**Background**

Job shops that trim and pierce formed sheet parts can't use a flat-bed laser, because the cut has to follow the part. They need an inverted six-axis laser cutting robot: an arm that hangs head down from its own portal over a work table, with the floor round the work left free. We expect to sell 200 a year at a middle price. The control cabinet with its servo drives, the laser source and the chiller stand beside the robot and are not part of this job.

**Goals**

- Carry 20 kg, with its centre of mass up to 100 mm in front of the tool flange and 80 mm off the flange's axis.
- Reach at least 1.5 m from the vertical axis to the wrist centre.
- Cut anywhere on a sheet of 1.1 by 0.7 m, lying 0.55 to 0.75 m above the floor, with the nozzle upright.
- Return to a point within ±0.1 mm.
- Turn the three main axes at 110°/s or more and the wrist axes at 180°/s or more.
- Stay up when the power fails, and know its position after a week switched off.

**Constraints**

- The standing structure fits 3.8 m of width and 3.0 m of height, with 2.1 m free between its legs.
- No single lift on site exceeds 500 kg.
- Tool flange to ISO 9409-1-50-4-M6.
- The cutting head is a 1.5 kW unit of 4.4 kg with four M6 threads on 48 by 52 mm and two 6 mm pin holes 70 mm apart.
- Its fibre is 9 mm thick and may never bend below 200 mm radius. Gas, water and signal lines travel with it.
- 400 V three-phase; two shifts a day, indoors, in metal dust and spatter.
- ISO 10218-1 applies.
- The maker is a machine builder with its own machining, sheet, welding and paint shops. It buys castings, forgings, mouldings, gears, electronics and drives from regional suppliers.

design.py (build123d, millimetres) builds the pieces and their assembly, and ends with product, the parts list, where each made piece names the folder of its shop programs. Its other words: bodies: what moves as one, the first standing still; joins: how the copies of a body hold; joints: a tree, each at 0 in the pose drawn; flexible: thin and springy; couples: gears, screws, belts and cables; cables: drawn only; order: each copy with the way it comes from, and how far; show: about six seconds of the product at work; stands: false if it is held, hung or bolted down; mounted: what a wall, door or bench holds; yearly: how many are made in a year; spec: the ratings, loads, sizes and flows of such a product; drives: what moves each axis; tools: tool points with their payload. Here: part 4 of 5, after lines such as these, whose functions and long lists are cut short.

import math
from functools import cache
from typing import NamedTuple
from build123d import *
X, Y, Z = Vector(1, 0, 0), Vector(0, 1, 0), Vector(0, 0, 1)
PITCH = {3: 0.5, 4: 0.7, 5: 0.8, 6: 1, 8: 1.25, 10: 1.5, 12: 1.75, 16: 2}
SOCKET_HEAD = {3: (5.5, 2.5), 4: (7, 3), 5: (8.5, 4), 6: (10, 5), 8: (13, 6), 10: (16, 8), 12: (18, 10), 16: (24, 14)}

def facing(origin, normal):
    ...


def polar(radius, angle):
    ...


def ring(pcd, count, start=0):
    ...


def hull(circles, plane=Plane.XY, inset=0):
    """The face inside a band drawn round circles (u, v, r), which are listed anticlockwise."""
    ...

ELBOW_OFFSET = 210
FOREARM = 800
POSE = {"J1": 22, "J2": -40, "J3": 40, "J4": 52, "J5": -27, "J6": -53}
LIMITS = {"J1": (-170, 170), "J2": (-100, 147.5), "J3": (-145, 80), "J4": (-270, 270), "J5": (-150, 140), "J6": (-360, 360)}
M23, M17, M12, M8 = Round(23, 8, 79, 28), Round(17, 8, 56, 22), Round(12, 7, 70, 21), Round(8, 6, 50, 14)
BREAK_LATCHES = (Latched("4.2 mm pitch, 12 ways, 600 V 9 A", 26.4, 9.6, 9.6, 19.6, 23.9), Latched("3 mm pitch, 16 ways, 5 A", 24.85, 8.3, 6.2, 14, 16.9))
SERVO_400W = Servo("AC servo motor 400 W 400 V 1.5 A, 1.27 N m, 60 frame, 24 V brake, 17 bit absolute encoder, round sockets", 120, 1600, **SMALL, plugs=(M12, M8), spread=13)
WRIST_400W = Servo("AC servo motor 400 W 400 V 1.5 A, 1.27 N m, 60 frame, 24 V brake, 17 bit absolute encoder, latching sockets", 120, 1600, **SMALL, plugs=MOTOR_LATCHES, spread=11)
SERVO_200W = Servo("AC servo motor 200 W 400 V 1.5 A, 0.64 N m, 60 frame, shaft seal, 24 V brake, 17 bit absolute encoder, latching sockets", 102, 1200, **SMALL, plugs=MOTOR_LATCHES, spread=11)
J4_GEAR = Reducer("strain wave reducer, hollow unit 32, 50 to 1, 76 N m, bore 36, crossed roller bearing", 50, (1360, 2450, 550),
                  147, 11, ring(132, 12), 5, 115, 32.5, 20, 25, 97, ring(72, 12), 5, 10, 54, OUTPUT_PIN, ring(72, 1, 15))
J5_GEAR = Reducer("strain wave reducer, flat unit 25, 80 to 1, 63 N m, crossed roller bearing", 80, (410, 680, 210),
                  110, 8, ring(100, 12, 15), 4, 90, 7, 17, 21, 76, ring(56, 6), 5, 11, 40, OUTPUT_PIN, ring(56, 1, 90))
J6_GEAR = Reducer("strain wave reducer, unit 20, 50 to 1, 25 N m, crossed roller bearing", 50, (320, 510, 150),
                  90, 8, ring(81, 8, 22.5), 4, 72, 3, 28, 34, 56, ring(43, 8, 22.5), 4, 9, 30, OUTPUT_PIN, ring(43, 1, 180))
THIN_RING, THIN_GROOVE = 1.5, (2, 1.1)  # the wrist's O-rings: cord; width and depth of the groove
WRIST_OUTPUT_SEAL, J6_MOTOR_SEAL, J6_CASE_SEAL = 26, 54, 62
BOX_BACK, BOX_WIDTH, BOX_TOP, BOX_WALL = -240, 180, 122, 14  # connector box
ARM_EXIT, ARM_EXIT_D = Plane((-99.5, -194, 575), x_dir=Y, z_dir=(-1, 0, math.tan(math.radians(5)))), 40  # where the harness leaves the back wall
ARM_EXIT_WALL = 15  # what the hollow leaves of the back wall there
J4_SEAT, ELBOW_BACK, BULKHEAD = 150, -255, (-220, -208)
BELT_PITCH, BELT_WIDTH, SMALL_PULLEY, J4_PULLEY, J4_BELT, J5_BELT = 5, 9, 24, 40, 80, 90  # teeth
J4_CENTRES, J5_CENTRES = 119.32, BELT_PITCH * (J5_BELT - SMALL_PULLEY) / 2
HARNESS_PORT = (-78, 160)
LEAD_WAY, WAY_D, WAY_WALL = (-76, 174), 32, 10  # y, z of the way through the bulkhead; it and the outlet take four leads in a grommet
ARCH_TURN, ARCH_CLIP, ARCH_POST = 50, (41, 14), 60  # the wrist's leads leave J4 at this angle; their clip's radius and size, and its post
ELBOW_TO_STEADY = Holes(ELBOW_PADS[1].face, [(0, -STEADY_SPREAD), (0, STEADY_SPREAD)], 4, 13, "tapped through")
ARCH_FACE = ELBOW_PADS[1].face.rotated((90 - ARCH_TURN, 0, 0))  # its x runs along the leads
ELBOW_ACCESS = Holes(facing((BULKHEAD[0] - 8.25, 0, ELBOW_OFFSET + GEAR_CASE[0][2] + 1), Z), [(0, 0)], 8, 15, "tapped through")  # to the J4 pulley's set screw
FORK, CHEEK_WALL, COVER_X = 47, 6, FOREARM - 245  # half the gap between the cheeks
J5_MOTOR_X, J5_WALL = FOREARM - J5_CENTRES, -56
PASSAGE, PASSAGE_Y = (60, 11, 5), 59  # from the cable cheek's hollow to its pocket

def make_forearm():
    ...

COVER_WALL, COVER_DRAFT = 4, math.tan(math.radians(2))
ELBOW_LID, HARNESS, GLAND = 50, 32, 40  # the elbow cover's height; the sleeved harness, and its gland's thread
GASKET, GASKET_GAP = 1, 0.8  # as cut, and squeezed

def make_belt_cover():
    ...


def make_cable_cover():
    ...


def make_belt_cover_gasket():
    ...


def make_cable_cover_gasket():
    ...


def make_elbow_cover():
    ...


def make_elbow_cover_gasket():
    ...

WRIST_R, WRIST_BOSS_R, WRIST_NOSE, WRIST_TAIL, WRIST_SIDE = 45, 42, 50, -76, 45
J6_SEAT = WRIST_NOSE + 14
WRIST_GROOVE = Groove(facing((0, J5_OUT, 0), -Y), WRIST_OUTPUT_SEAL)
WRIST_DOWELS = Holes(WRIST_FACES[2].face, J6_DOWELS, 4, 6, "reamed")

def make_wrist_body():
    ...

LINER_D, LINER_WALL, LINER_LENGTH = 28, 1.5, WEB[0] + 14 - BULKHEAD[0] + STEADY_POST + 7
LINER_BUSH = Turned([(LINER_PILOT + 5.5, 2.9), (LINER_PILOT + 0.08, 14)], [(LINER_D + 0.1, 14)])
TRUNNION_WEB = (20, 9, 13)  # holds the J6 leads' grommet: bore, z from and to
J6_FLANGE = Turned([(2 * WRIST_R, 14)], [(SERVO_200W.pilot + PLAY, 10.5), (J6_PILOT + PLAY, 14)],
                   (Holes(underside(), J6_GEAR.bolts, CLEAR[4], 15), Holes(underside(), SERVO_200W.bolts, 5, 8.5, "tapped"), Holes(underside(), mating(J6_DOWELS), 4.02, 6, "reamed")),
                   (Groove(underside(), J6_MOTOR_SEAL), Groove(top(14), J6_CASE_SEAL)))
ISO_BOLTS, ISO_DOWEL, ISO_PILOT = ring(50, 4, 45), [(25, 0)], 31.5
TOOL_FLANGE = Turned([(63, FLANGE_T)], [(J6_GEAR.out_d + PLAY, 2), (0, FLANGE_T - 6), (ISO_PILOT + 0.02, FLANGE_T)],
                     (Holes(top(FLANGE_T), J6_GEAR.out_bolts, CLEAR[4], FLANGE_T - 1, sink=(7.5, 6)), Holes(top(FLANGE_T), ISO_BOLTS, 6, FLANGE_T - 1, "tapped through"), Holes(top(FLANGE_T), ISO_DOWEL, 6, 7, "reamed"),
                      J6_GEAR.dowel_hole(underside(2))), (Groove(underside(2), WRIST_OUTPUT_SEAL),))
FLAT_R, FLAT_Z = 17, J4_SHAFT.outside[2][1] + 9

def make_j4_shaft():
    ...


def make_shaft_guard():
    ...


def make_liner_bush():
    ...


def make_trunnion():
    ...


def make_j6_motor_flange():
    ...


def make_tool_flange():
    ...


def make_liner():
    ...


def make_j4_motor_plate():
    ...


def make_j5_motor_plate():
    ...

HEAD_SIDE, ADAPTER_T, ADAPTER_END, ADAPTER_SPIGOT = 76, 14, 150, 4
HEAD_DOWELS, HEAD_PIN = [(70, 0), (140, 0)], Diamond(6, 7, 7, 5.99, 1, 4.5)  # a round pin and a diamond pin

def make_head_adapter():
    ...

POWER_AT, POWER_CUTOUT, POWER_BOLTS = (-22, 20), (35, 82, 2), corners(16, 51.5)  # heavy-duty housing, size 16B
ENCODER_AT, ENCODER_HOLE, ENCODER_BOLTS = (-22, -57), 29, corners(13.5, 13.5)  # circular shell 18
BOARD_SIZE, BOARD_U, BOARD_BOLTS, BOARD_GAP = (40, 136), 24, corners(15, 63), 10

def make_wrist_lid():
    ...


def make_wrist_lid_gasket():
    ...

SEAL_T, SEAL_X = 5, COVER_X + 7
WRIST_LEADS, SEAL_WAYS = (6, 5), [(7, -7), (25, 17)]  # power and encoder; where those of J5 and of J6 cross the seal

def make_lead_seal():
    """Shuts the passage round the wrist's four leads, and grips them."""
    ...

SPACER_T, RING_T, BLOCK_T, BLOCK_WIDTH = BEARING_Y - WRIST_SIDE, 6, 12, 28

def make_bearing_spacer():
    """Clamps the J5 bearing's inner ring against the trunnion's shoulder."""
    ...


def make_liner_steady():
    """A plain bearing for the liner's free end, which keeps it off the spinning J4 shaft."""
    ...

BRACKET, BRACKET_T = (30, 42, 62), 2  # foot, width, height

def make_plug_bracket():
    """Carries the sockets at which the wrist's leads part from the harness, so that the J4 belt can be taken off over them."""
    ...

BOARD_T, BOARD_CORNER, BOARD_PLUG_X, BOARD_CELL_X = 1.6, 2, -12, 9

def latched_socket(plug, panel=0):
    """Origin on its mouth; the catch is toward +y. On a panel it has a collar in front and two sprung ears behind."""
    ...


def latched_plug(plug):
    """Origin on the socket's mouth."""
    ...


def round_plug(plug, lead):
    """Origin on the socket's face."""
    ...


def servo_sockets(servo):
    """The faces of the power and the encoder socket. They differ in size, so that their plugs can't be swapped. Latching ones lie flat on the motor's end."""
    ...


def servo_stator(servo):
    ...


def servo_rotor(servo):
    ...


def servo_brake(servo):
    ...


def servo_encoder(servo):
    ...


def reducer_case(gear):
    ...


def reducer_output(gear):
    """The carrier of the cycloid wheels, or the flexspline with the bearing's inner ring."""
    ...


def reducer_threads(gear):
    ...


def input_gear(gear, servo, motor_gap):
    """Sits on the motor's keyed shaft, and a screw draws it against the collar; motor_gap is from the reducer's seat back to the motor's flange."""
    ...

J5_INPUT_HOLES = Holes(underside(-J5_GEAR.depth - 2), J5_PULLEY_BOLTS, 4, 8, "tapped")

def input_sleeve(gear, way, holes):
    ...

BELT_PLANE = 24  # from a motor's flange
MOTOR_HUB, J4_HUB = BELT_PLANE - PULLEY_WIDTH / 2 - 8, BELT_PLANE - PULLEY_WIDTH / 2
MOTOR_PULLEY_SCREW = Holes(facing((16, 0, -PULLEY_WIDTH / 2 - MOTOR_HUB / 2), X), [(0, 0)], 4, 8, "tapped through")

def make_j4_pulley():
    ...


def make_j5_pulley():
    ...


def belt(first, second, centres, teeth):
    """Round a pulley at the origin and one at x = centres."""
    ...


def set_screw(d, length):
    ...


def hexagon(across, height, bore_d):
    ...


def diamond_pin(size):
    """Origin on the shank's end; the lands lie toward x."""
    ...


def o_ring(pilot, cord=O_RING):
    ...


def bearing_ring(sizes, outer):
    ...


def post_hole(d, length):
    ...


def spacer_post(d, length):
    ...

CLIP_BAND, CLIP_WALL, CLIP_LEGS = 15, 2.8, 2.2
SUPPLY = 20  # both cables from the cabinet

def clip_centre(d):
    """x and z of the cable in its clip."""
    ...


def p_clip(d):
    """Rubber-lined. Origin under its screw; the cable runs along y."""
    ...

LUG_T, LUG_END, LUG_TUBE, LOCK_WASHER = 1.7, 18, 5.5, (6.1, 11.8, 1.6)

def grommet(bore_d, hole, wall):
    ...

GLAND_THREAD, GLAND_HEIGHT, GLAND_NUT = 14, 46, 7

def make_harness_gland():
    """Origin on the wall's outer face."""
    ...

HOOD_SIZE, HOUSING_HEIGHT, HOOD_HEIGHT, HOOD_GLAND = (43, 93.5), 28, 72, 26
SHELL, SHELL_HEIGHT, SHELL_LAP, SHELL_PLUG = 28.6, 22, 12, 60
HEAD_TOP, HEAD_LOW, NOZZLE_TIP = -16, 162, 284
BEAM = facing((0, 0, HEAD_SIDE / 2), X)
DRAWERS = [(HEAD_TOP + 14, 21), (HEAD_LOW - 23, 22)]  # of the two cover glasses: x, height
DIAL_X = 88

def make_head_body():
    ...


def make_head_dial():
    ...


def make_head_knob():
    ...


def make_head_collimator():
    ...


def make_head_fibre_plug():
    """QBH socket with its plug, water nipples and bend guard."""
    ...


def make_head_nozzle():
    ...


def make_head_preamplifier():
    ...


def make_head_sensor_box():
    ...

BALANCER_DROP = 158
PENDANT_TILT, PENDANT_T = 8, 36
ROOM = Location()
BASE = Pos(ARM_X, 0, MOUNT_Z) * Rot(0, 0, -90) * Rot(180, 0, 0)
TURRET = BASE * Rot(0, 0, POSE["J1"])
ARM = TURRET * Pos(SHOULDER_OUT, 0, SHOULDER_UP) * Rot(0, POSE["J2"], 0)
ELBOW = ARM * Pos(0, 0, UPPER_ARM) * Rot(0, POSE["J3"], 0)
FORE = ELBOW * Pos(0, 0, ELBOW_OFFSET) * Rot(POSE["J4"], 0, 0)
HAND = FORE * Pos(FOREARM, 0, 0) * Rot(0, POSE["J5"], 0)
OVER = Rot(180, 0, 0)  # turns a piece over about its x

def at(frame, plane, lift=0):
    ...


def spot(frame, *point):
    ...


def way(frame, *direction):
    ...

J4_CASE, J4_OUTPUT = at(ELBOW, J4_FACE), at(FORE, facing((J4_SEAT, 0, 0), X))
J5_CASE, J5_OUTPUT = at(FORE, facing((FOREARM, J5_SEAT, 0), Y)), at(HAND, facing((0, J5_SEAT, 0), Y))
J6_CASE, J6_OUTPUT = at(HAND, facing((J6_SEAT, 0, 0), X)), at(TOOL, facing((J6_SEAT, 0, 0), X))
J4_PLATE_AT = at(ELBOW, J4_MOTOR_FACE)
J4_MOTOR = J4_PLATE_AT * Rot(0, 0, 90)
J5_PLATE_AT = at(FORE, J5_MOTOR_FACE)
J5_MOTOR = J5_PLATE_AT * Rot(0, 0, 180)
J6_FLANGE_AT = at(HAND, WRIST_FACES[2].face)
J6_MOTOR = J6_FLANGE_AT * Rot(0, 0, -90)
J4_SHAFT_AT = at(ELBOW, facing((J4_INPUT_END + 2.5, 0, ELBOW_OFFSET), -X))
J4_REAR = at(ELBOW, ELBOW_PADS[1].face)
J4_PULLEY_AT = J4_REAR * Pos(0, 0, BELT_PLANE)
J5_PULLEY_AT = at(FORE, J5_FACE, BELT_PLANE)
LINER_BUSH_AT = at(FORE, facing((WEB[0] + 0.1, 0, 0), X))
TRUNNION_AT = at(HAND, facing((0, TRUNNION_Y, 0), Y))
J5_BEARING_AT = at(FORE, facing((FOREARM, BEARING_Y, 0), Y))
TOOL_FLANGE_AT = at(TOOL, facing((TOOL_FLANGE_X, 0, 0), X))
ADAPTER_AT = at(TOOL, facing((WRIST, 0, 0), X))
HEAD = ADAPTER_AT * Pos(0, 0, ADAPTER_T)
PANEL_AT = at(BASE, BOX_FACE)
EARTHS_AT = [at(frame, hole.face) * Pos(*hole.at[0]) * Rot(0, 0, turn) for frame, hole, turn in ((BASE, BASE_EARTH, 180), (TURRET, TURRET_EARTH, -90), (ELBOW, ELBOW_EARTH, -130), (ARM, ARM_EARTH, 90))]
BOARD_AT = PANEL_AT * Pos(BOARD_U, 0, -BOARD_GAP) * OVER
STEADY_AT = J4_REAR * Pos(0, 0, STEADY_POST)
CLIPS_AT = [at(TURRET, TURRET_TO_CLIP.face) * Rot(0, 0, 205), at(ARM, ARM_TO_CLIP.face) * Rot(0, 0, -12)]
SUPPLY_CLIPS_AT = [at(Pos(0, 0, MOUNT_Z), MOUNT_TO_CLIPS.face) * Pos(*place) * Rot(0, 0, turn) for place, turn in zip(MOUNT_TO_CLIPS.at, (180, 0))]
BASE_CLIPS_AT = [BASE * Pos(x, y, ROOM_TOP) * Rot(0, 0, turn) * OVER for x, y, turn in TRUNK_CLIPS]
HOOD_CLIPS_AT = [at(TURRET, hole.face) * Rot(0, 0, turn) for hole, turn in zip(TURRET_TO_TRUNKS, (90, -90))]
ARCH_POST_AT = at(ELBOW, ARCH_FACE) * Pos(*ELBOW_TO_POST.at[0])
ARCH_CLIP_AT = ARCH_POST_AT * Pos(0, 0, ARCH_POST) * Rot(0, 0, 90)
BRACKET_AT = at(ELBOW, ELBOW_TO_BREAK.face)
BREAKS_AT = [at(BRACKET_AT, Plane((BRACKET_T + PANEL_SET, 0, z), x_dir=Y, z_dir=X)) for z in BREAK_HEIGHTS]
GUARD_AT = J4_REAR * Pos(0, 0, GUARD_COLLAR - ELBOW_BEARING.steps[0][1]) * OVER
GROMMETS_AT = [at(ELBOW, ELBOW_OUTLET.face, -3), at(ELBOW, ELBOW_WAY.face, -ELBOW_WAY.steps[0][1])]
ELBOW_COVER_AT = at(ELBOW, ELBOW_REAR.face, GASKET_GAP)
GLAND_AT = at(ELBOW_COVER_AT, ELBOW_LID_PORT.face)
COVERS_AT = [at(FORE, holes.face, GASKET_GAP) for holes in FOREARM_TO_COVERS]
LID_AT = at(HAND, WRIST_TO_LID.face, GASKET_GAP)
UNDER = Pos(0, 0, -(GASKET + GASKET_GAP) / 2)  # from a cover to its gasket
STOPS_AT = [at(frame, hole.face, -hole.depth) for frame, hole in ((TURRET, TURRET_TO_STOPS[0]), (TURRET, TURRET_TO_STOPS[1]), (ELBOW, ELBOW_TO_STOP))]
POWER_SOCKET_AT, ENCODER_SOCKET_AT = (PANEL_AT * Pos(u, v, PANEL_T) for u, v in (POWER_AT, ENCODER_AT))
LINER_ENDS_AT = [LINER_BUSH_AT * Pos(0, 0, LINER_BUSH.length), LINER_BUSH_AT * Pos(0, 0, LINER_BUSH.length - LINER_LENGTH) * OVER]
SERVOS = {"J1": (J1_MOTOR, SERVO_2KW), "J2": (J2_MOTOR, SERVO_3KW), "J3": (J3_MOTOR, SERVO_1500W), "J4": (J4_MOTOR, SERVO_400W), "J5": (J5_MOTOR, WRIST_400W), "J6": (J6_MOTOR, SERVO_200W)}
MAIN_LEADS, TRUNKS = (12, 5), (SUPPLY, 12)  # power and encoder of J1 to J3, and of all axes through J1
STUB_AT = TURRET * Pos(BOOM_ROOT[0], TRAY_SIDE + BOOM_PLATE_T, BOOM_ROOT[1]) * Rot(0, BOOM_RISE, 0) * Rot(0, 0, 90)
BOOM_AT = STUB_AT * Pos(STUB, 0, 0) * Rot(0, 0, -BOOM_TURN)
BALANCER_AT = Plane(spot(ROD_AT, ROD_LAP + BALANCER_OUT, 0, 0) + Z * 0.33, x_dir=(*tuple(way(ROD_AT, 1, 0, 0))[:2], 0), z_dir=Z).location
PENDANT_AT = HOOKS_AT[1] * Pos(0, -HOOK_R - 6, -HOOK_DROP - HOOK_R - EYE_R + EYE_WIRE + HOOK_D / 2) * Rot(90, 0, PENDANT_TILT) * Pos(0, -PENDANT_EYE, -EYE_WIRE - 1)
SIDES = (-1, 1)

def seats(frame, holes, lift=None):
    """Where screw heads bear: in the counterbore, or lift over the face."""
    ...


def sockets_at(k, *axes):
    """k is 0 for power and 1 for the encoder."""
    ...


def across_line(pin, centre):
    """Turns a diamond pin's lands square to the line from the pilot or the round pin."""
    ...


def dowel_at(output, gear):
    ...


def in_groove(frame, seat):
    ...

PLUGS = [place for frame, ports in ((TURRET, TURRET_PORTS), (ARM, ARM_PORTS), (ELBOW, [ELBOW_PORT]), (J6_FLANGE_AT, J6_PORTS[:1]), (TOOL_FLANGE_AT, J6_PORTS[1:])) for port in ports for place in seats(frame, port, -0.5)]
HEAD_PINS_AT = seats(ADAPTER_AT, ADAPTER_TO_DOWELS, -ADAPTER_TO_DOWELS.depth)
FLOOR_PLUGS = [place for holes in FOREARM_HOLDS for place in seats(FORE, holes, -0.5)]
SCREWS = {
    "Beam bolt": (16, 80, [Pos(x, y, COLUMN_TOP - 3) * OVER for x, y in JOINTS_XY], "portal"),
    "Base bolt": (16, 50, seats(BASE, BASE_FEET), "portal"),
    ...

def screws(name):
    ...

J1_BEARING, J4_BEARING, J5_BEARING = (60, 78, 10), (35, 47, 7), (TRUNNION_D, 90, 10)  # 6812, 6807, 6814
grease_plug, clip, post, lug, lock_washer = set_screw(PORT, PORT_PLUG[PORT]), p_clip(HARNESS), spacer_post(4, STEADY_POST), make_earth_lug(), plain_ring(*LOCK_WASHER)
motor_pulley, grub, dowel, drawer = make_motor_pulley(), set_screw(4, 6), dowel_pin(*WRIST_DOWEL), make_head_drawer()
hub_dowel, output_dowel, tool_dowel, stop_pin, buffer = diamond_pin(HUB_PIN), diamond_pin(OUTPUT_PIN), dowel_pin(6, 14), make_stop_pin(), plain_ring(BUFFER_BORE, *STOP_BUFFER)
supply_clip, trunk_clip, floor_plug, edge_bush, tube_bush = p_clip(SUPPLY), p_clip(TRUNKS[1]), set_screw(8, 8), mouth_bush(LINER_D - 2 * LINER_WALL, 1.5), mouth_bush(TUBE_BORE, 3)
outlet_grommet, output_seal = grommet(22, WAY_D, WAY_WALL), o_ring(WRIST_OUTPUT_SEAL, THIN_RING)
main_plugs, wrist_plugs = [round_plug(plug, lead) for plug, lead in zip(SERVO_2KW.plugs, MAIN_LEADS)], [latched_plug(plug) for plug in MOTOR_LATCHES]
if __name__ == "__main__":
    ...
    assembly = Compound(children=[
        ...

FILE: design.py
        J4_SHAFT_AT * make_j4_shaft(),  # J4 shaft-1
        *screws("J4 shaft screw"),  # J4 shaft screw
        J4_REAR * OVER * bearing_ring(J4_BEARING, True),  # J4 bearing outer ring-1
        J4_REAR * OVER * bearing_ring(J4_BEARING, False),  # J4 bearing inner ring-1
        J4_PULLEY_AT * make_j4_pulley(),  # J4 pulley-1
        at(J4_PULLEY_AT, MOTOR_PULLEY_SCREW.face, FLAT_R + 8 - 16) * Pos((MOTOR_HUB - J4_HUB) / 2, 0, 0) * set_screw(5, 8),  # J4 pulley screw-1
        J4_PLATE_AT * Pos(0, 0, BELT_PLANE) * belt(SMALL_PULLEY, J4_PULLEY, J4_CENTRES, J4_BELT),  # J4 belt-1
        GUARD_AT * make_shaft_guard(),  # Shaft guard-1
        J4_MOTOR * servo_stator(SERVO_400W),  # J4 motor stator-1
        J4_MOTOR * servo_rotor(SERVO_400W),  # J4 motor rotor-1
        J4_MOTOR * servo_brake(SERVO_400W),  # J4 motor brake-1
        J4_MOTOR * servo_encoder(SERVO_400W),  # J4 motor encoder-1
        sockets_at(0, "J4")[0] * round_plug(M12, WRIST_LEADS[0]),  # J4 power plug-1
        sockets_at(1, "J4")[0] * round_plug(M8, WRIST_LEADS[1]),  # J4 encoder plug-1
        *[motor * Pos(0, 0, BELT_PLANE) * motor_pulley for motor in (J4_MOTOR, J5_MOTOR)],  # Motor pulley
        *[at(motor * Pos(0, 0, BELT_PLANE), MOTOR_PULLEY_SCREW.face, -1) * grub for motor in (J4_MOTOR, J5_MOTOR)],  # Motor pulley screw
        *screws("J4 motor screw"),  # J4 motor screw
        J4_PLATE_AT * make_j4_motor_plate(),  # J4 motor plate-1
        *screws("J4 plate screw"),  # J4 plate screw
        at(ELBOW, ELBOW_ACCESS.face, -1) * set_screw(8, 10),  # Access plug-1
        ELBOW_COVER_AT * UNDER * make_elbow_cover_gasket(),  # Elbow cover gasket-1
        ELBOW_COVER_AT * make_elbow_cover(),  # Elbow cover-1
        GLAND_AT * make_harness_gland(),  # Harness gland-1
        GLAND_AT * Pos(0, 0, -COVER_WALL - GLAND_NUT) * hexagon(50, GLAND_NUT, GLAND),  # Gland nut-1
        *[place * outlet_grommet for place in GROMMETS_AT],  # Outlet grommet
        BRACKET_AT * make_plug_bracket(),  # Plug bracket-1
        *screws("Bracket screw"),  # Bracket screw
        BREAKS_AT[0] * latched_socket(BREAK_LATCHES[0], BRACKET_T),  # Elbow power socket-1
        BREAKS_AT[1] * latched_socket(BREAK_LATCHES[1], BRACKET_T),  # Elbow encoder socket-1
        BREAKS_AT[0] * latched_plug(BREAK_LATCHES[0]),  # Elbow power plug-1
        BREAKS_AT[1] * latched_plug(BREAK_LATCHES[1]),  # Elbow encoder plug-1
        ARCH_POST_AT * spacer_post(6, ARCH_POST),  # Clip post-1
        ARCH_CLIP_AT * p_clip(ARCH_CLIP[1]),  # Lead clip-1
        *screws("Lead clip screw"),  # Lead clip screw
        *screws("Elbow cover screw"),  # Elbow cover screw
        FORE * make_forearm(),  # Forearm-1
        *[place * floor_plug for place in FLOOR_PLUGS],  # Floor plug
        at(FORE, facing((SEAL_X, PASSAGE_Y, 0), X)) * make_lead_seal(),  # Lead seal-1
        *[dowel_at(output, gear) * output_dowel for output, gear in ((J4_OUTPUT, J4_GEAR), (J5_OUTPUT, J5_GEAR), (J6_OUTPUT, J6_GEAR))],  # Output dowel
        *screws("J4 output screw"),  # J4 output screw
        LINER_BUSH_AT * make_liner_bush(),  # Liner bush-1
        LINER_BUSH_AT * Pos(0, 0, LINER_BUSH.length - LINER_LENGTH) * make_liner(),  # Liner-1
        *[place * edge_bush for place in LINER_ENDS_AT],  # Edge bush
        *[place * post for place in seats(ELBOW, ELBOW_TO_STEADY)],  # Steady post
        STEADY_AT * make_liner_steady(),  # Liner steady-1
        *screws("Steady screw"),  # Steady screw
        # J5
        J5_CASE * reducer_case(J5_GEAR),  # J5 reducer case-1
        J5_OUTPUT * reducer_output(J5_GEAR),  # J5 reducer output-1
        J5_CASE * input_sleeve(J5_GEAR, 0, J5_INPUT_HOLES),  # J5 reducer input-1
        *screws("J5 case screw"),  # J5 case screw
        *screws("J5 output screw"),  # J5 output screw
        J5_PULLEY_AT * make_j5_pulley(),  # J5 pulley-1
        *screws("J5 pulley screw"),  # J5 pulley screw
        J5_PLATE_AT * Pos(0, 0, BELT_PLANE) * belt(SMALL_PULLEY, SMALL_PULLEY, J5_CENTRES, J5_BELT),  # J5 belt-1
        J5_MOTOR * servo_stator(WRIST_400W),  # Wrist motor stator-1
        J5_MOTOR * servo_rotor(WRIST_400W),  # Wrist motor rotor-1
        J5_MOTOR * servo_brake(WRIST_400W),  # Wrist motor brake-1
        J5_MOTOR * servo_encoder(WRIST_400W),  # Wrist motor encoder-1
        *[place * wrist_plugs[0] for place in sockets_at(0, "J5", "J6")],  # Wrist power plug
        *[place * wrist_plugs[1] for place in sockets_at(1, "J5", "J6")],  # Wrist encoder plug
        *screws("J5 motor screw"),  # J5 motor screw
        J5_PLATE_AT * make_j5_motor_plate(),  # J5 motor plate-1
        *screws("J5 plate screw"),  # J5 plate screw
        COVERS_AT[0] * UNDER * make_belt_cover_gasket(),  # Belt cover gasket-1
        COVERS_AT[0] * make_belt_cover(),  # Belt cover-1
        *screws("Belt cover screw"),  # Belt cover screw
        COVERS_AT[1] * UNDER * make_cable_cover_gasket(),  # Cable cover gasket-1
        COVERS_AT[1] * make_cable_cover(),  # Cable cover-1
        *screws("Cable cover screw"),  # Cable cover screw
        HAND * make_wrist_body(),  # Wrist body-1
        TRUNNION_AT * make_trunnion(),  # Trunnion-1
        TRUNNION_AT * Pos(0, 0, TRUNNION_WEB[2]) * grommet(13, TRUNNION_WEB[0], TRUNNION_WEB[2] - TRUNNION_WEB[1]),  # Trunnion grommet-1
        J5_BEARING_AT * Pos(0, 0, -SPACER_T) * make_bearing_spacer(),  # Bearing spacer-1
        *screws("Trunnion screw"),  # Trunnion screw
        J5_BEARING_AT * bearing_ring(J5_BEARING, True),  # J5 bearing outer ring-1
        J5_BEARING_AT * bearing_ring(J5_BEARING, False),  # J5 bearing inner ring-1
        LID_AT * UNDER * make_wrist_lid_gasket(),  # Wrist lid gasket-1
        LID_AT * make_wrist_lid(),  # Wrist lid-1
        *screws("Wrist lid screw"),  # Wrist lid screw
        # J6
        J6_FLANGE_AT * make_j6_motor_flange(),  # J6 motor flange-1
        *[place * dowel for place in seats(HAND, WRIST_DOWELS, -6)],  # Wrist dowel
        J6_MOTOR * servo_stator(SERVO_200W),  # J6 motor stator-1
        J6_MOTOR * servo_rotor(SERVO_200W),  # J6 motor rotor-1
        J6_MOTOR * servo_brake(SERVO_200W),  # J6 motor brake-1
        J6_MOTOR * servo_encoder(SERVO_200W),  # J6 motor encoder-1
        in_groove(J6_FLANGE_AT, J6_FLANGE.grooves[0]) * o_ring(J6_MOTOR_SEAL, THIN_RING),  # J6 motor seal-1
        in_groove(J6_FLANGE_AT, J6_FLANGE.grooves[1]) * o_ring(J6_CASE_SEAL, THIN_RING),  # J6 case seal-1
        *[place * output_seal for place in (in_groove(HAND, WRIST_GROOVE), in_groove(TOOL_FLANGE_AT, TOOL_FLANGE.grooves[0]))],  # Output seal
        *screws("J6 motor screw"),  # J6 motor screw
        J6_CASE * reducer_case(J6_GEAR),  # J6 reducer case-1
        J6_OUTPUT * reducer_output(J6_GEAR),  # J6 reducer output-1
        J6_CASE * Rot(0, 0, -90) * input_gear(J6_GEAR, SERVO_200W, J6_SEAT - WRIST_NOSE),  # J6 reducer input-1
        *screws("J6 gear screw"),  # J6 gear screw
        *screws("J6 case screw"),  # J6 case screw
        TOOL_FLANGE_AT * make_tool_flange(),  # Tool flange-1
        *screws("Tool flange screw"),  # Tool flange screw
        # cutting head
        ADAPTER_AT * Pos(*ISO_DOWEL[0], -7) * tool_dowel,  # Tool dowel-1
        ADAPTER_AT * make_head_adapter(),  # Head adapter-1
        *screws("Adapter screw"),  # Adapter screw
        HEAD_PINS_AT[0] * tool_dowel,  # Head dowel-1
        across_line(HEAD_PINS_AT[1], HEAD_PINS_AT[0]) * diamond_pin(HEAD_PIN),  # Head diamond pin-1
        *screws("Head screw"),  # Head screw
        HEAD * make_head_body(),  # Head body-1
        *[HEAD * Pos(x, 0, HEAD_SIDE - 8) * drawer for x, _ in DRAWERS],  # Head drawer
        HEAD * Pos(DIAL_X, 0, HEAD_SIDE) * make_head_dial(),  # Head dial-1
        HEAD * Pos(DIAL_X, 0, HEAD_SIDE + 5) * make_head_knob(),  # Head knob-1
        at(HEAD, BEAM, HEAD_TOP) * OVER * make_head_collimator(),  # Head collimator-1
        at(HEAD, BEAM, HEAD_TOP - 78) * OVER * make_head_fibre_plug(),  # Head fibre plug-1
        at(HEAD, BEAM, NOZZLE_TIP - 24) * make_head_nozzle(),  # Head nozzle-1
        HEAD * Pos(72, HEAD_SIDE / 2 + 17, HEAD_SIDE - 36) * make_head_preamplifier(),  # Head preamplifier-1
        at(HEAD, facing((100, -HEAD_SIDE / 2, HEAD_SIDE / 2), -Y)) * make_head_sensor_box(),  # Head sensor box-1
    ])


# ---------------------------------------------------------------- cables
FRAMES = {"portal": ROOM, "base": BASE, "turret": TURRET, "upper arm": ARM, "elbow": ELBOW, "forearm": FORE, "wrist": HAND, "flange": HEAD}


# The process lines run up the left column, along the tray, down to the balancer and round to the head.
FIBRE_BEND = 200  # the fibre's rated least radius, at rest and in motion; the whole bundle is laid to it
FIXED = [(-1728, 225, 40), (-1728, 127, 94), (-1728, 19, 214), (-1728, -26, 432), (-1728, -35, 855), (-1725, -90, 1454), (-1681, -168, 1899), (-1650, -200, 2150),
         (-1654, -223, 2325), (-1641, -201, 2471), (-1606, -180, 2550), (-1488, -145, 2646), (-1394, -136, 2670), (-1128, -152, 2630), (-955, -153, 2606), (-830, -153, 2606), (-652, -155, 2632),
         (-443, -140, 2656), (-354, -145, 2636), (-274, -167, 2594), (-196, -242, 2491), (-188, -297, 2420), (-204, -343, 2347), (-274, -364, 2191), (-342, -336, 2122)]
SLUNG = [(-436, -283, 2072), (-545, -232, 2045), (-695, -199, 1984), (-783, -205, 1900), (-846, -280, 1726), (-838, -405, 1602)]
LOOP = [(-732, -731, 1382), (-634, -893, 1308), (-555, -991, 1316)]  # bows out in front of the head, to give the fibre room for its arch
ROUTE = [Vector(point) for point in FIXED + SLUNG + LOOP + [(-473, -1052, 1345)]]
# How they lie in their bundle: toward the front, toward the outside of the loop, radius
SIGNALS, WATER, FIBRE, GAS = (0, 13, 14), (0, -13, 12), (15, 0, 4.5), (15, -22, 5)
TIE = 3
TIED = {"portal": (4, 5, 6, 22, 24), "turret": (27, 30), "flange": (33,)}  # points of the route


def heading(points, k):
    before, after = points[k] - points[max(k - 1, 0)], points[min(k + 1, len(points) - 1)] - points[k]
    return (before.normalized() * after.length + after.normalized() * before.length if before.length and after.length else before + after).normalized()


def across_route(k):
    along = heading(ROUTE, k)
    return Plane(ROUTE[k], x_dir=along * along.Y - Y, z_dir=along).location


def in_room(runs):
    """Each run is a body and points in that body's own frame."""
    return [("portal" if body == "base" else body, spot(FRAMES[body], *p[:3])) for body, *run in runs for p in run]


def entry(d, finish, through):
    return {"d": d, "finish": finish, "through": [[body, [round(v, 2) for v in p], [round(v, 3) for v in along]] for body, p, along in through]}


def cable(d, finish, *runs):
    """Runs smoothly through its points. A point in a grommet is followed by the grommet's direction."""
    points, guides = in_room(runs), [p[3:] and way(FRAMES[body], *p[3:]) for body, *run in runs for p in run]
    path = [p for _, p in points]
    return entry(d, finish, [(body, p, guides[k] or heading(path, k)) for k, (body, p) in enumerate(points)])


def laid(d, finish, *runs, bend=3.3):
    """Runs from corner to corner, and rounds each at bend diameters' radius, or as widely as its legs allow."""
    points = in_room(runs)
    legs = [b - a for (_, a), (_, b) in zip(points, points[1:])]
    turns = [0, *[math.tan(math.radians(a.get_angle(b) / 2)) for a, b in zip(legs, legs[1:])], 0]
    through = [(*points[0], legs[0].normalized())]
    for k, (body, corner) in enumerate(points[1:-1], 1):
        before, after = legs[k - 1].normalized(), legs[k].normalized()
        r = min(bend * d, *[legs[j].length / (turns[j] + turns[j + 1]) for j in (k - 1, k)])
        inward, turn = (after - before * before.dot(after)).normalized(), 2 * math.atan(turns[k])
        centre, steps = corner - before * r * turns[k] + inward * r, math.ceil(turn / 0.6)
        for cos, sin in (polar(1, math.degrees(turn) * j / steps) for j in range(steps + 1)):
            point, along = centre + (before * sin - inward * cos) * r, before * cos + inward * sin
            through += [(body, point, along)] * (min((point - other).length for other in (through[-1][1], points[-1][1])) > 1)
    return entry(d, finish, [*through, (*points[-1], legs[-1].normalized())])


def shifted(points, dx=0, dy=0, dz=0):
    return [(x + dx, y + dy, z + dz) for x, y, z in points]


def in_frame(frame, points):
    return [tuple(spot(frame.inverse(), *p)) for p in points]


def into(frame, socket, housing, lead, across=0):
    """The last corner and the end of a lead that goes into a plug, in the frame of its link."""
    return in_frame(frame, [spot(socket, across, 0, housing.length - housing.lap + out) for out in (lead, 0)])

def plug(frame, axis, k, lead):
    return into(frame, sockets_at(k, axis)[0], SERVOS[axis][1].plugs[k], lead)


def through_clip(frame, place, d=HARNESS, reach=(-CLIP_BAND / 2, CLIP_BAND / 2)):
    x, z = clip_centre(d)
    return in_frame(frame, [spot(place, x, along, z) for along in reach])


def lug_end(frame, k, lead=0):
    return in_frame(frame, [spot(EARTHS_AT[k], LUG_END + lead, 0, LUG_TUBE / 2 + lead / 4)])[0]


def process_line(line, finish, *end):
    points = [tuple(spot(across_route(k), *line[:2], 0)) for k in range(len(ROUTE) - 1)]
    fixed, slung, loop = points[:len(FIXED)], points[len(FIXED):-len(LOOP)], points[-len(LOOP):]
    return cable(2 * line[2], finish, ("portal", *fixed), ("turret", *in_frame(TURRET, slung)), ("flange", *in_frame(HEAD, loop), *end))


def cable_tie(body, k):
    band = hull([SIGNALS, WATER, GAS, FIBRE], inset=-TIE / 2).outer_wire()
    return cable(TIE, "white plastic", (body, *in_frame(FRAMES[body], [spot(across_route(k), *(band @ (j % 12 / 12))) for j in range(13)])))


BLACK, GREY, ORANGE = "black rubber", "#77787a plastic", "#d8641c plastic"
FIBRE_END, WATER_END = HEAD_TOP - 78 - 206, HEAD_TOP - 78 - 78
MID, WATER_FORK = HEAD_SIDE / 2, (-370, -304, 375)
WATER_RUN = [(-390, -240, 395), (-405, -138, 325), (-375, -85, 190)]
WATER_TIE = Plane(shifted(WATER_RUN, -5)[-1], z_dir=(0.35, 0.35, -0.85)).location
CONDUIT_FITTING = [(-165, -46, 27), (-150, -45, 0)]
# From the last tie the fibre arches over into its plug, along the plug's axis. It takes no tighter bend, so it stands high above the water tubes
FIBRE_R, FIBRE_TURN = FIBRE_BEND + 20, 110  # of its last arc; degrees about the plug's axis
FIBRE_AT = Pos(FIBRE_END, 0, MID) * Rot(FIBRE_TURN, 0, 0)
FIBRE_ARCH = [(-380, -319, 391), (-436, -241, 393), (-492, -163, 351), (-520, -105, 282), (-516, -62, 201),
              *[tuple(spot(FIBRE_AT, -up, FIBRE_R - out, 0)) for out, up in (polar(FIBRE_R, angle) for angle in (60, 40, 20))]]
LINE_PLUGS = [((-48, 106, 6), (-34, 140, 10)), ((-92, 80, 10), (-72, 150, 12))]  # the ends of the two couplings in the head's leads
BRANCHES = [(0, ORANGE), (1, BLACK)]  # power with brake; encoder
# Each trunk is a bundle of loose, greased cores in a braided sleeve. It is clipped under the deck and again on the turret's hood,
# and between the two lies in a slack loop round J1 and climbs the cable tube: 1080 or more, so that 170 degrees twist it by less than 160 a metre.
TRUNK_ENTRIES = [[(BOX_BACK + 11, POWER_AT[1], 34), (-195, POWER_AT[1], 30)], [(BOX_BACK + 11, ENCODER_AT[1], 34), (-207, ENCODER_AT[1], 34), (-178, -36, 32)]]
TRUNK_LOOPS, TRUNK_RISERS, TRUNK_FLOOR = [(137, (-114, -86, 24)), (119, (-93, -72, 24))], [(10, 6.5), (3, -11)], 12  # radius and last corner of the loop; place in the tube
BREAK_OUTS = [through_clip(TURRET, place, d, [along])[0] for place, d, along in zip(HOOD_CLIPS_AT, TRUNKS, (-CLIP_BAND, CLIP_BAND))]


def trunk(k, finish):
    d, (radius, turn_in), (x, y) = TRUNKS[k], TRUNK_LOOPS[k], TRUNK_RISERS[k]
    clipped = through_clip(BASE, BASE_CLIPS_AT[k], d, (34, -45))
    loop = [(*polar(radius, angle), clipped[0][2]) for angle in range(112, -114, -25)]
    return laid(d, finish, ("base", *TRUNK_ENTRIES[k], *clipped, *loop, turn_in, (turn_in[0], y, TRUNK_FLOOR), (x, y, TRUNK_FLOOR)),
                ("turret", (0.4 * x, y, 235), *shifted([BREAK_OUTS[k]], dz=-40), BREAK_OUTS[k]), bend=3.1)


GLAND_IN, GLAND_OUT = ((ELBOW_BACK - GASKET_GAP - ELBOW_LID + x, *HARNESS_PORT) for x in (GLAND_THREAD, -GLAND_HEIGHT))
# The sleeved harness has slack for the whole range of J2 and J3 at bends of three diameters:
# 640 of it bow out over the shoulder between its two clips, and 880 loop behind the elbow from the upper arm's grommet to the gland.
SHOULDER_BOW = [(62, -183, 205), (139, -222, 211), (215, -244, 246), (249, -252, 323), (213, -250, 400), (141, -238, 446), (90, -229, 474)]
IN_ARM = [(-34, -229, 220), (-16, -226, 323), (-3, -222, 400), (-1, -215, 462), (-11, -207, 515), (-43, -198, 556), (*ARM_EXIT.offset(-ARM_EXIT_WALL / 2).origin, *ARM_EXIT.z_dir)]
ELBOW_LOOP = [(-53, -185, -216), (-147, -159, -215), (-266, -128, -176), (-383, -126, -119), (-461, -142, -62), (-503, -143, 24), (-479, -112, 111), (-399, -82, 156)]
SLEEVE = [("turret", *through_clip(TURRET, CLIPS_AT[0]), *SHOULDER_BOW),
          ("upper arm", *through_clip(ARM, CLIPS_AT[1]), *IN_ARM),
          ("elbow", *ELBOW_LOOP, GLAND_OUT, *shifted([GLAND_OUT], 10), GLAND_IN)]
# How the leads of J3 to J6 lie in the sleeve: diameter, power or encoder, place
IN_SLEEVE = [(MAIN_LEADS[0], 0, 0, 7), *[(WRIST_LEADS[0], 0, u, -3) for u in (-7, 0, 7)], *[(WRIST_LEADS[1], 1, side * u, v) for side in SIDES for u, v in ((10, 4), (4, -9))]]
EARTH_D, EARTH = 3.6, "#8fbf2e plastic"
TO_SLEEVE, ARCH_TOP = [(6, -76, 211), SLEEVE[0][2]], 380
EARTH_IN_SLEEVE = [("turret", BREAK_OUTS[0], (20, -8, 372), (12, -50, 368), (8, -66, 320), (6, -72, 250)), SLEEVE[0]]
TO_OUTLET = [GLAND_IN, (-272, *HARNESS_PORT), (-236, *LEAD_WAY), (-130, LEAD_WAY[0], LEAD_WAY[1]), (-130, 20, 160), (-130, 50, ELBOW_OFFSET)]

# Inside the arm the cores have thin ETFE walls: 2.5 mm2 is 2.6 thick, 0.5 mm2 1.35, 0.25 mm2 1.1. Contacts are crimped on after a lead is drawn in.
# Through the rectangular power socket (9 contacts of 40 A, 24 of 10 A, earth); its 36 cores bundle to 14 in the orange trunk:
#   motor phases, one drive each: 400 V; J1 6 A, J2 9 A, J3 5 A, J4 to J6 1.5 A; three times that at peak, and the drives trip on overload.
#     J1 to J3: 40 A contacts, 4 x 2.5 mm2 and a brake pair in a lead of 12, M23 plugs. J4 to J6: 10 A contacts, 4 x 0.5 mm2 and a brake pair in a lead of 6.
#     J4 has an M12 plug. J5 and J6 pass the 12-way plug in the elbow's gear case, and end in 6-way latching plugs; both kinds bear 9 A.
#   brakes, 24 V 4 A in all, switched by the safety relay: twelve 10 A contacts, in the same orange leads.
#   earth: 6 mm2 to a screw in the base, and through the orange trunk to one each in turret, upper arm and elbow; a core in each motor's lead also earths forearm and wrist.
# Through the round encoder socket (24 of its 32 contacts):
#   encoders, 5 V 1 A from the drives, serial pairs: black trunk, then leads of 5; those of J5 and J6 pass the 16-way plug in the gear case.
#     The battery board, which has its own fuse, holds them at 3.6 V while the cabinet is off; J5 and J6 are zeroed again after that plug was open.
# Outside the arm:
#   head, 24 V 0.2 A from the height controller to the preamplifier, and its earth: in the thicker black conduit. The thinner one holds the two water tubes.
#   beam, 1.5 kW from the laser source: yellow armoured fibre of 9 with a QBH plug, rated for bends of 200 radius or more.
#   pendant, 24 V 0.5 A; its stop button and enabling switch open the two-channel stop circuit, which cuts beam and drives and drops the brakes.
CABLES = [
    process_line(SIGNALS, BLACK, (-348, -276, 378), (-331, -120, 304), (-238, -57, 152), *CONDUIT_FITTING),
    process_line(WATER, BLACK, WATER_FORK),
    process_line(FIBRE, "#f0c81e plastic", *FIBRE_ARCH, (FIBRE_END, 0, MID, *X)),
    process_line(GAS, "#e4e8ec plastic", (-412, -250, 405), (-425, -160, 300), (-392, -115, 187), (-350, -66, 75), (-285, 10, 15), (-170, 66, 25), (0, 66, 22), (HEAD_LOW - 70, 58, 28), (HEAD_LOW - 32, MID + 18, MID)),
    *[cable(7, finish, ("flange", WATER_FORK, *shifted(WATER_RUN, -lift), (-305 - lift, -45 + lift, 55), (WATER_END - 50, y, MID + 6 + lift), (WATER_END, y, MID)))
      for finish, y, lift in (("#d8202c plastic", 18, 10), ("#1c46d0 plastic", -18, 0))],
    *[cable_tie(body, k) for body, points in TIED.items() for k in points],
    cable(2, "black plastic", ("flange", *[tuple(spot(WATER_TIE, u, v, 0)) for u, v in ring(20, 12) + ring(20, 1)])),  # tie round the water tubes
    cable(36, "black plastic", ("flange", *CONDUIT_FITTING)),  # the conduit's end fitting
    cable(5, "#6fae4a plastic", ("flange", (-150, -45, 0), (-150, 20, 0), (-100, 55, 45), (-30, MID + 17, HEAD_SIDE - 19), (7, MID + 17, HEAD_SIDE - 19))),
    cable(5, BLACK, ("flange", (-150, -45, 0), (-90, 40, -5), *LINE_PLUGS[0], (10, 165, 10), (55, 120, 20), (32, 80, 20), (50, MID + 6, 20))),
    cable(4, BLACK, ("flange", (-150, -45, 0), (-105, 30, 5), *LINE_PLUGS[1], (-45, 178, 15), (-20, 130, 15), (-30, 50, 12), (HEAD_TOP, 30, 10))),
    *[cable(13, "bright steel", ("flange", *ends)) for ends in LINE_PLUGS],
    cable(3, "#b07850 plastic", ("flange", (88, -MID - 29, MID), (86, -95, MID), (55, -112, 30), (28, -80, 20), (22, -MID, 15))),
    cable(2, "bright steel", ("turret", *in_frame(TURRET, [spot(BALANCER_AT, 0, 0, -BALANCER_DROP - 15), spot(across_route(TIED["turret"][0]), *SIGNALS[:2], 0)]))),
    cable(8, BLACK, ("portal", tuple(spot(PENDANT_AT, -56, -104, PENDANT_T / 2)), (-1617, -160, 1050), (-1660, -148, 700), (-1700, -150, 450), (-1725, -60, 120), (-1735, 260, 26))),
    # from the cabinet, along the beam, through a clip each, to the base plugs; the clips keep the loops 25 above the boom's path
    *[laid(SUPPLY, BLACK, ("portal", (-1745, 260 + lag, 30), (-1725, 140 + lag, 400), (-1717, 70 + lag, 2700), (-1455, 40 + lag, 2652), (-450, 40 + lag, 2652), (x - 70, 230 + lag, 2652), (x, y, 2480), (x, y, 2300),
                           (x - 25, y, 2156 + lag / 3), (end.X - 50 - lag, 440, 2156 + lag / 3), (end.X, 470 - lag / 2, end.Z), tuple(end)))
      for lag, (x, y, _), end in zip((0, 30), [through_clip(ROOM, place, SUPPLY)[0] for place in SUPPLY_CLIPS_AT],
                                     (spot(POWER_SOCKET_AT, 0, 0, HOUSING_HEIGHT + HOOD_HEIGHT + HOOD_GLAND), spot(ENCODER_SOCKET_AT, 0, 0, SHELL_HEIGHT + SHELL_PLUG)))],
    # inside: base to turret, through J1; past the hood's clips the trunks branch out
    *[trunk(k, finish) for k, finish in BRANCHES],
    cable(4, BLACK, ("base", (BOX_BACK + 19, 0, BOX_TOP / 2 + BOARD_U + BOARD_PLUG_X), (-205, -6, 70), (-196, -28, 60), (-206, -50, 51), (BOX_BACK + 11, ENCODER_AT[1], 47))),  # battery
    cable(EARTH_D, EARTH, ("base", (BOX_BACK + 11, 55, 44), (-205, 40, 50), (-190, 8, 45), (-168, -2, 35), (-130, 2, 27), (-104, 1, 25), lug_end(BASE, 0, 6), lug_end(BASE, 0))),
    laid(MAIN_LEADS[0], ORANGE, ("turret", *shifted([BREAK_OUTS[0]], -3), (20, 8, ARCH_TOP), (-130, 160, 350), *plug(TURRET, "J1", 0, 46))),
    laid(MAIN_LEADS[1], BLACK, ("turret", BREAK_OUTS[1], (22, -15, 356), (-30, 5, 366), (-125, 110, 340), *plug(TURRET, "J1", 1, 24))),
    laid(MAIN_LEADS[0], ORANGE, ("turret", *shifted([BREAK_OUTS[0]], 2, 3), (27, 14, 372), (-40, 30, 410), *plug(TURRET, "J2", 0, 60))),
    laid(MAIN_LEADS[1], BLACK, ("turret", BREAK_OUTS[1], (31, -15, 400), (12, 20, 430), *plug(TURRET, "J2", 1, 30))),
    *[laid(d, BRANCHES[k][1], ("turret", *shifted([BREAK_OUTS[k]], u / 3, v / 3), *shifted([(*BREAK_OUTS[k][:2], ARCH_TOP)], u / 3, v / 3, v), (16 + u, TO_SLEEVE[0][1] - v, ARCH_TOP + v), *shifted(TO_SLEEVE, u, 0, v)))
      for d, k, u, v in IN_SLEEVE],
    cable(HARNESS, GREY, *SLEEVE),
    cable(EARTH_D, EARTH, ("turret", BREAK_OUTS[0], (18, 20, 352), (4, 40, 340), (-18, 52, 270), (-32, 62, 218), lug_end(TURRET, 1, 12), lug_end(TURRET, 1))),
    cable(EARTH_D, EARTH, *EARTH_IN_SLEEVE, *SLEEVE[1:], ("elbow", (-268, -62, 172), (-240, -53, 192), (-229, -52, 214), lug_end(ELBOW, 2))),
    cable(EARTH_D, EARTH, *EARTH_IN_SLEEVE, (*SLEEVE[1][:4], (-14, -226, 238), (4, -219, 215), lug_end(ARM, 3, 16), lug_end(ARM, 3))),
    *[laid(MAIN_LEADS[k], finish, ("elbow", *shifted([*TO_OUTLET, (-130, 128, ELBOW_OFFSET)], 7 * k, -7 * k, 4.5 - 8.5 * k), (-195 + 40 * k, 112, 17 - 34 * k), *plug(ELBOW, "J3", k, 43 - 16 * k))) for k, finish in BRANCHES],
    *[laid(WRIST_LEADS[k], finish, ("elbow", *shifted([*TO_OUTLET, (-130, 110, ELBOW_OFFSET)], -7 * k, 7 * k, 3 * k - 7), *plug(ELBOW, "J4", k, 24 + 2 * k))) for k, finish in BRANCHES],
]
# The wrist's leads start at the plug break, arch through their clip, and twist along the whole liner as J4 turns.
IN_CHEEK, PAST_J5 = [(215, 0, 0), (290, 66, 0)], 27


def to_wrist(k, side):
    """From the plug break to the liner's mouth; side is -1 for J5 and 1 for J6."""
    a, b, lift = 2.8 * (1 - 2 * k), 2.8 * side, ARCH_POST + clip_centre(ARCH_CLIP[1])[1]
    corner, end = into(ELBOW, BREAKS_AT[k], BREAK_LATCHES[k], 36 - b, 2 * b)
    arch = in_frame(ELBOW, [spot(at(ELBOW, ARCH_FACE), *p) for p in ((ARCH_CLIP[0] + 24, -b, lift - a), (a, -b, lift - a), (a, -b, 0))])
    return [end, corner, *arch]


for k, finish in BRANCHES:
    d, side = WRIST_LEADS[k], 1 - 2 * k
    into_cheek = [[("elbow", *to_wrist(k, which)), ("forearm", *shifted(IN_CHEEK, 0, 3.2 * side, 3.2 * which), (400, 63, ways[k]), (COVER_X - 40, PASSAGE_Y, ways[k]))] for which, ways in zip(SIDES, SEAL_WAYS)]
    # Those of J6 lie loose for 0.45 m between the seal and the trunnion's grommet, in a loop round J5 that opens and closes as it turns.
    y, r = 76 - 6 * k, 38 - 3 * k
    corner, end = plug(HAND, "J6", k, 22)
    for which in SIDES:  # from the gland to the sockets' backs
        start, back = shifted([GLAND_IN], 0, which * (10.5 - 2.5 * k), 2 + 8 * k)[0], in_frame(ELBOW, [spot(BREAKS_AT[k], 6 * which, 0, -BREAK_LATCHES[k].socket)])[0]
        CABLES.append(laid(d, finish, ("elbow", start, (back[0], *start[1:]), back)))
    CABLES += [
        laid(d, finish, *into_cheek[0], ("forearm", (SEAL_X + 21, PASSAGE_Y, SEAL_WAYS[0][k]), *plug(FORE, "J5", k, 14))),
        laid(d, finish, *into_cheek[1], ("forearm", (SEAL_X + 21, PASSAGE_Y, SEAL_WAYS[1][k]), (J5_MOTOR_X - 25, y, PAST_J5), (FOREARM - 110, y, PAST_J5)),
             ("wrist", (-20, y, -r), (r, y, -r), (r, y, r), (0, y, r), (0, y, -3 * side), (0, 35, -3 * side), (*corner[:2], -6 * side), end)),
    ]


# ---------------------------------------------------------------- product
BLUE, PORTAL_BLUE, STEEL = "#0a55c8 paint", "#0c42ac paint", "mild steel S235"


def made(material, finish, *names):
    return {name: {"folder": name.lower().replace(" ", "_"), "material": material, "finish": finish} for name in names}


def bought(name, material, finish, grams, *holes):
    threads = [{"male": False, "d": h.d, "pitch": PITCH[h.d], "from": list(h.face.from_local_coords((u, v, 0))), "to": list(h.face.from_local_coords((u, v, -h.depth)))} for h in holes for u, v in h.at]
    return {"bought": name, "material": material, "finish": finish, "grams": round(grams, 1), **({"threads": threads} if threads else {})}


def thread(male, d, pitch, length, face=Plane.XY):
    return {"male": male, "d": d, "pitch": pitch, "from": list(face.origin), "to": list(face.offset(-length).origin)}


def threaded(piece, *threads):
    return {**piece, "threads": [*piece.get("threads", []), *threads]}


def plug_piece(name, plug, grams):
    return threaded(bought(f"{name}, keyed, {plug.d} x {plug.length}", "zinc alloy", "nickel", grams), thread(False, plug.thread, 1, plug.lap))


def housing_pieces(name, kind, latches, *grams):
    return {name.format(use): bought(f"keyed {kind} with crimp contacts, {plug.name}", "pa6", finish, mass)
            for use, finish, plug, mass in zip(("power", "encoder"), ("white plastic", "black plastic"), latches, grams)}


def post_piece(d, length, grams):
    return threaded(bought(f"spacer post M{d}, stud and tapped end, {length} long, hexagon {SOCKET_HEAD[d][0]}", "brass", "brass", grams, post_hole(d, length)), thread(True, d, PITCH[d], 2 * d))


def servo_pieces(name, servo):
    parts = {f"{name} stator": bought(servo.name, "aluminium, steel and copper", "black paint", 0.58 * servo.grams),
             f"{name} rotor": bought(servo.name, "steel", "bright steel", 0.24 * servo.grams, servo.end_hole),
             f"{name} brake": bought(servo.name, "steel", "black paint", 0.15 * servo.grams),
             f"{name} encoder": bought(servo.name, "aluminium", "black paint", 0.03 * servo.grams)}
    if not servo.latched:
        carrier = f"{name} brake" if servo.frame > 100 else f"{name} encoder"
        parts[carrier] = threaded(parts[carrier], *[thread(True, plug.thread, 1, plug.lap, face) for plug, face in zip(servo.plugs, servo_sockets(servo))])
    return parts


def reducer_pieces(axis, gear, *input_holes):
    return {f"{axis} reducer case": bought(gear.name, "alloy steel", "grey steel", gear.grams[0]),
            f"{axis} reducer output": bought(gear.name, "bearing steel", "bright steel", gear.grams[1], reducer_threads(gear)),
            f"{axis} reducer input": bought(gear.name, "alloy steel", "bright steel", gear.grams[2], *input_holes)}


def bearing_pieces(axis, number, sizes, grams):
    name = f"deep groove ball bearing {number}-2RS, {' x '.join(map(str, sizes))}"
    return {f"{axis} bearing {part} ring": bought(name, "bearing steel", "ground steel", grams / 2) for part in ("outer", "inner")}


def each(name, *numbers):
    """The copies of a screw, or copies by their numbers."""
    return [f"{name}-{k}" for k in numbers or range(1, len(SCREWS[name][2]) + 1)]


def first(name, count):
    return each(name, *range(1, count + 1))


def one(*names):
    return [f"{name}-1" for name in names]


def motor(name):
    """Stator, brake, encoder, rotor."""
    return [f"{name} {part}-1" for part in ("stator", "brake", "encoder", "rotor")]


def reducer(axis):
    return one(f"{axis} reducer case", f"{axis} reducer output", f"{axis} reducer input")


def bearing(axis):
    return one(f"{axis} bearing outer ring", f"{axis} bearing inner ring")


def plugs(name, k=1):
    return [f"{name} power plug-{k}", f"{name} encoder plug-{k}"]


def stop(k):
    return [f"Stop pin-{k}", f"Stop buffer-{k}"]


MOTORS = {"J1": motor("J1 motor"), "J2": motor("J2 motor"), "J3": motor("J3 motor"), "J4": motor("J4 motor"), "J5": motor("Wrist motor"), "J6": motor("J6 motor")}
BREAK_SOCKETS = one("Elbow power socket", "Elbow encoder socket")
HEAD_UNIT, PENDANT_UNIT = "fibre laser cutting head 1.5 kW, QBH, manual focus, capacitive height sensor 24 V", "teach pendant 24 V, 8 inch screen, stop button and enabling switch"
HEAD_PARTS = {"Head body": ("#9a9d9f paint", 2500), "Head drawer": ("#8c1c34 paint", 90), "Head dial": ("#8c1c34 paint", 60), "Head knob": ("bright steel", 40), "Head collimator": ("black paint", 650),
              "Head fibre plug": ("bright steel", 600), "Head nozzle": ("#4a4a4a paint", 40), "Head preamplifier": ("#b4b6b8 paint", 180), "Head sensor box": ("black paint", 150)}
PENDANT_PARTS = {"Pendant case": ("#2a2c30 plastic", 1000), "Pendant screen": ("#c4f0f4 plastic", 160), "Stop collar": ("#f0c81e plastic", 5), "Stop button": ("#d8202c plastic", 25)}
HEAD_COPIES = one(*HEAD_PARTS) + ["Head drawer-2"]
PULLEY = "timing pulley HTD 5M, {} teeth, 9 mm belt, {}"

BODIES = {
    "portal": [],
    "turret": one("Turret", "J1 reducer case", "J1 case seal", "J1 bearing outer ring", "Lip seal", "Side plate", "Boom plate", "Boom stub", "Boom", "Boom cap", "Boom rod", "Balancer", "J2 reducer case", "J2 case seal", "Harness clip")
    + first("Grease plug", 2) + ["Earth lug-2", "Earth lock washer-2"] + each("Motor seal", 1, 2) + MOTORS["J1"][:3] + MOTORS["J2"][:3]
    + plugs("Motor") + plugs("Motor", 2) + stop(1) + stop(2) + one("Side plate bolt", "Side plate nut") + ["Supply clip-4", "Trunk clip-2"],
    "J1 input": one("J1 reducer input", "J1 wheel", "J1 bearing inner ring"),
    "J1 rotor": one("J1 motor rotor", "J1 pinion", "Pinion washer"),
    "J2 rotor": one("J2 motor rotor", "J2 reducer input"),
    "upper arm": one("Upper arm", "J2 reducer output", "J3 reducer output", "J2 pressure ring", "J3 pressure ring", "J3 stop block", "Harness grommet", "Hub cap")
    + first("Hub seal", 2) + each("Hub dowel", 2, 3) + each("Grease plug", 3, 4) + ["Harness clip-2", "Earth lug-4", "Earth lock washer-4"],
    "elbow": one("Elbow", "J3 reducer case", "J3 case seal", "J4 reducer case", "J4 bearing outer ring", "J4 belt", "J4 motor plate", "Access plug", "Elbow cover", "Elbow cover gasket", "Harness gland", "Gland nut", "Liner steady")
    + one("Shaft guard", "Plug bracket", "Clip post", "Lead clip") + first("Outlet grommet", 2) + BREAK_SOCKETS + plugs("Elbow")
    + first("Steady post", 2) + ["Motor seal-3", "Grease plug-5", "Earth lug-3", "Earth lock washer-3"] + MOTORS["J3"][:3] + MOTORS["J4"][:3] + plugs("Motor", 3) + plugs("J4") + stop(3),
    "J3 rotor": one("J3 motor rotor", "J3 reducer input"),
    "J4 input": one("J4 reducer input", "J4 shaft", "J4 bearing inner ring", "J4 pulley", "J4 pulley screw"),
    "J4 rotor": one("J4 motor rotor", "Motor pulley", "Motor pulley screw"),
    "forearm": one("Forearm", "J4 reducer output", "Liner bush", "Liner", "J5 reducer case", "J5 belt", "J5 motor plate", "J5 bearing outer ring", "Belt cover", "Cable cover") + MOTORS["J5"][:3]
    + one("Belt cover gasket", "Cable cover gasket", "Lead seal", "Output dowel") + first("Floor plug", 8) + first("Edge bush", 2) + plugs("Wrist"),
    "J5 input": one("J5 reducer input", "J5 pulley"),
    "J5 rotor": ["Wrist motor rotor-1", "Motor pulley-2", "Motor pulley screw-2"],
    "wrist": one("Wrist body", "J5 reducer output", "Trunnion", "J5 bearing inner ring", "Wrist lid", "J6 motor flange", "J6 reducer case") + first("Wrist dowel", 2) + MOTORS["J6"][:3]
    + one("Wrist lid gasket", "Trunnion grommet", "Bearing spacer", "Output seal", "J6 motor seal", "J6 case seal") + ["Output dowel-2", "Grease plug-6"] + plugs("Wrist", 2),
    "J6 rotor": one("J6 motor rotor", "J6 reducer input"),
    "flange": one("J6 reducer output", "Tool flange", "Tool dowel", "Head adapter", "Head dowel", "Head diamond pin") + ["Output dowel-3", "Output seal-2", "Grease plug-7"] + HEAD_COPIES,
}
for screw_name, (*_, carrier) in SCREWS.items():
    BODIES[carrier] += each(screw_name)


def hinge(name, on, moves, frame, axis=(0, 0, 1)):
    limits = {"range": [end - POSE[name] for end in LIMITS[name]]} if name in LIMITS else {}
    return {"name": name, "type": "hinge", "on": on, "moves": moves, "at": list(frame.position), "axis": list(way(frame, *axis)), **limits}


def geared(follows, axis, ratio, turning="output"):
    return {"follows": follows, "drive": axis, "ratio": ratio, "between": one(f"{axis} reducer input", f"{axis} reducer {turning}"), "unit": True}


def drive(axis, rated, peak, speed):
    return {"joint": axis, "by": [MOTORS[axis][0], MOTORS[axis][3]], "rated": rated, "peak": peak, "speed": speed, "brake": True}


def welds(piece, *others):
    return [[other, piece, "weld"] for other in others]


def column_welds(k):
    """MAG fillet welds."""
    gussets, knees = each("Foot gusset", *range(4 * k - 3, 4 * k + 1)), each("Knee plate", 2 * k - 1, 2 * k)
    return welds(f"Column-{k}", f"Foot plate-{k}", f"Joint plate-{k}", f"Hook-{3 - k}", *gussets, *knees) + welds(f"Foot plate-{k}", *gussets) + welds(f"Joint plate-{k}", *knees)


def put(copies, frame=ROOM, direction=(0, 0, 1), travel=60):
    return {"put": [copies] if isinstance(copies, str) else copies, "from": [round(v, 6) for v in way(frame, *direction)], "travel": travel}


def led(copies, frame, *moves):
    """A way in of several moves, listed from the copies' place outward."""
    return {"put": copies, "path": [[round(v, 3) for v in way(frame, *move)] for move in moves]}


def screw_in(*names):
    return [put(each(name), SCREWS[name][2][0], travel=SCREWS[name][1] + 2) for name in names]


def plug_in(*numbers):
    return [put(f"Grease plug-{k}", PLUGS[k - 1], travel=10) for k in numbers]


def connect(axis, copies):
    return [put(copy, sockets_at(k, axis)[0], travel=SERVOS[axis][1].plugs[k].lap + 1) for k, copy in enumerate(copies)]


def fit_stop(k):
    return [put(copy, STOPS_AT[k - 1], travel=45) for copy in stop(k)]


def earth(k, screw):
    return [put(f"Earth lug-{k}", EARTHS_AT[k - 1]), put(f"Earth lock washer-{k}", EARTHS_AT[k - 1]), *screw_in(screw)]


def begin(*copies):
    return {"put": list(copies)}


def group(name, *steps):
    return {"group": name, "steps": [step for item in steps for step in (item if isinstance(item, list) else [item])]}


FRONT, LEFT, RIGHT, DOWNWARD = (0, -1, 0), (-1, 0, 0), (1, 0, 0), (0, 0, -1)


def column_group(k):
    return group(f"column {k}", begin(f"Foot plate-{k}"), put(f"Column-{k}"), put(each("Foot gusset", *range(4 * k - 3, 4 * k + 1))), put(f"Joint plate-{k}"),
                 put(each("Knee plate", 2 * k - 1, 2 * k), direction=DOWNWARD), put(f"Hook-{3 - k}", direction=FRONT))


def belt_motor_group(axis, k, frame):
    return group(f"{axis} motor", begin(*MOTORS[axis]), put(f"{axis} motor plate-1", frame, travel=35), screw_in(f"{axis} motor screw"),
                 put(f"Motor pulley-{k}", frame, travel=30), put(f"Motor pulley screw-{k}", frame, (1, 0, 0), 12))


ORDER = [
    column_group(1), column_group(2),
    group("beam", begin("Beam-1"), put(each("Joint plate", 3, 4) + ["Mounting plate-1"], direction=DOWNWARD), put(first("End rib", 12) + first("Middle rib", 4)),
          put("End plate-1", direction=LEFT), put("End plate-2", direction=RIGHT), put(first("Cable tray", 2), direction=FRONT)),
    group("table", begin("Table leg-1"), put(each("Long rail", 2, 4), direction=LEFT), put("Table leg-2", direction=LEFT), put(first("Short rail", 4), direction=FRONT),
          put(each("Table leg", 3, 4), direction=FRONT), put(each("Long rail", 1, 3), direction=FRONT), put("Table top-1")),
    group("boom", begin("Boom plate-1"), put("Boom stub-1", STUB_AT, (1, 0, 0)), put("Boom-1", BOOM_AT, (1, 0, 0)), put("Boom rod-1", BOOM_AT, DOWNWARD), put("Boom cap-1", BOOM_AT)),
    group("connector plate", begin("Connector plate-1"), put(one("Power socket", "Encoder socket"), PANEL_AT, travel=25), screw_in("Power socket screw", "Socket screw"), put(first("Standoff", 4), BOARD_AT, travel=15),
          screw_in("Standoff screw"), put("Battery board-1", BOARD_AT, travel=15), screw_in("Board screw")),
    group("J1 reducer", begin(*reducer("J1")), put("J1 case seal-1", TURRET), put("J1 wheel-1", TURRET), screw_in("Wheel screw"), put(bearing("J1"), TURRET, travel=20)),
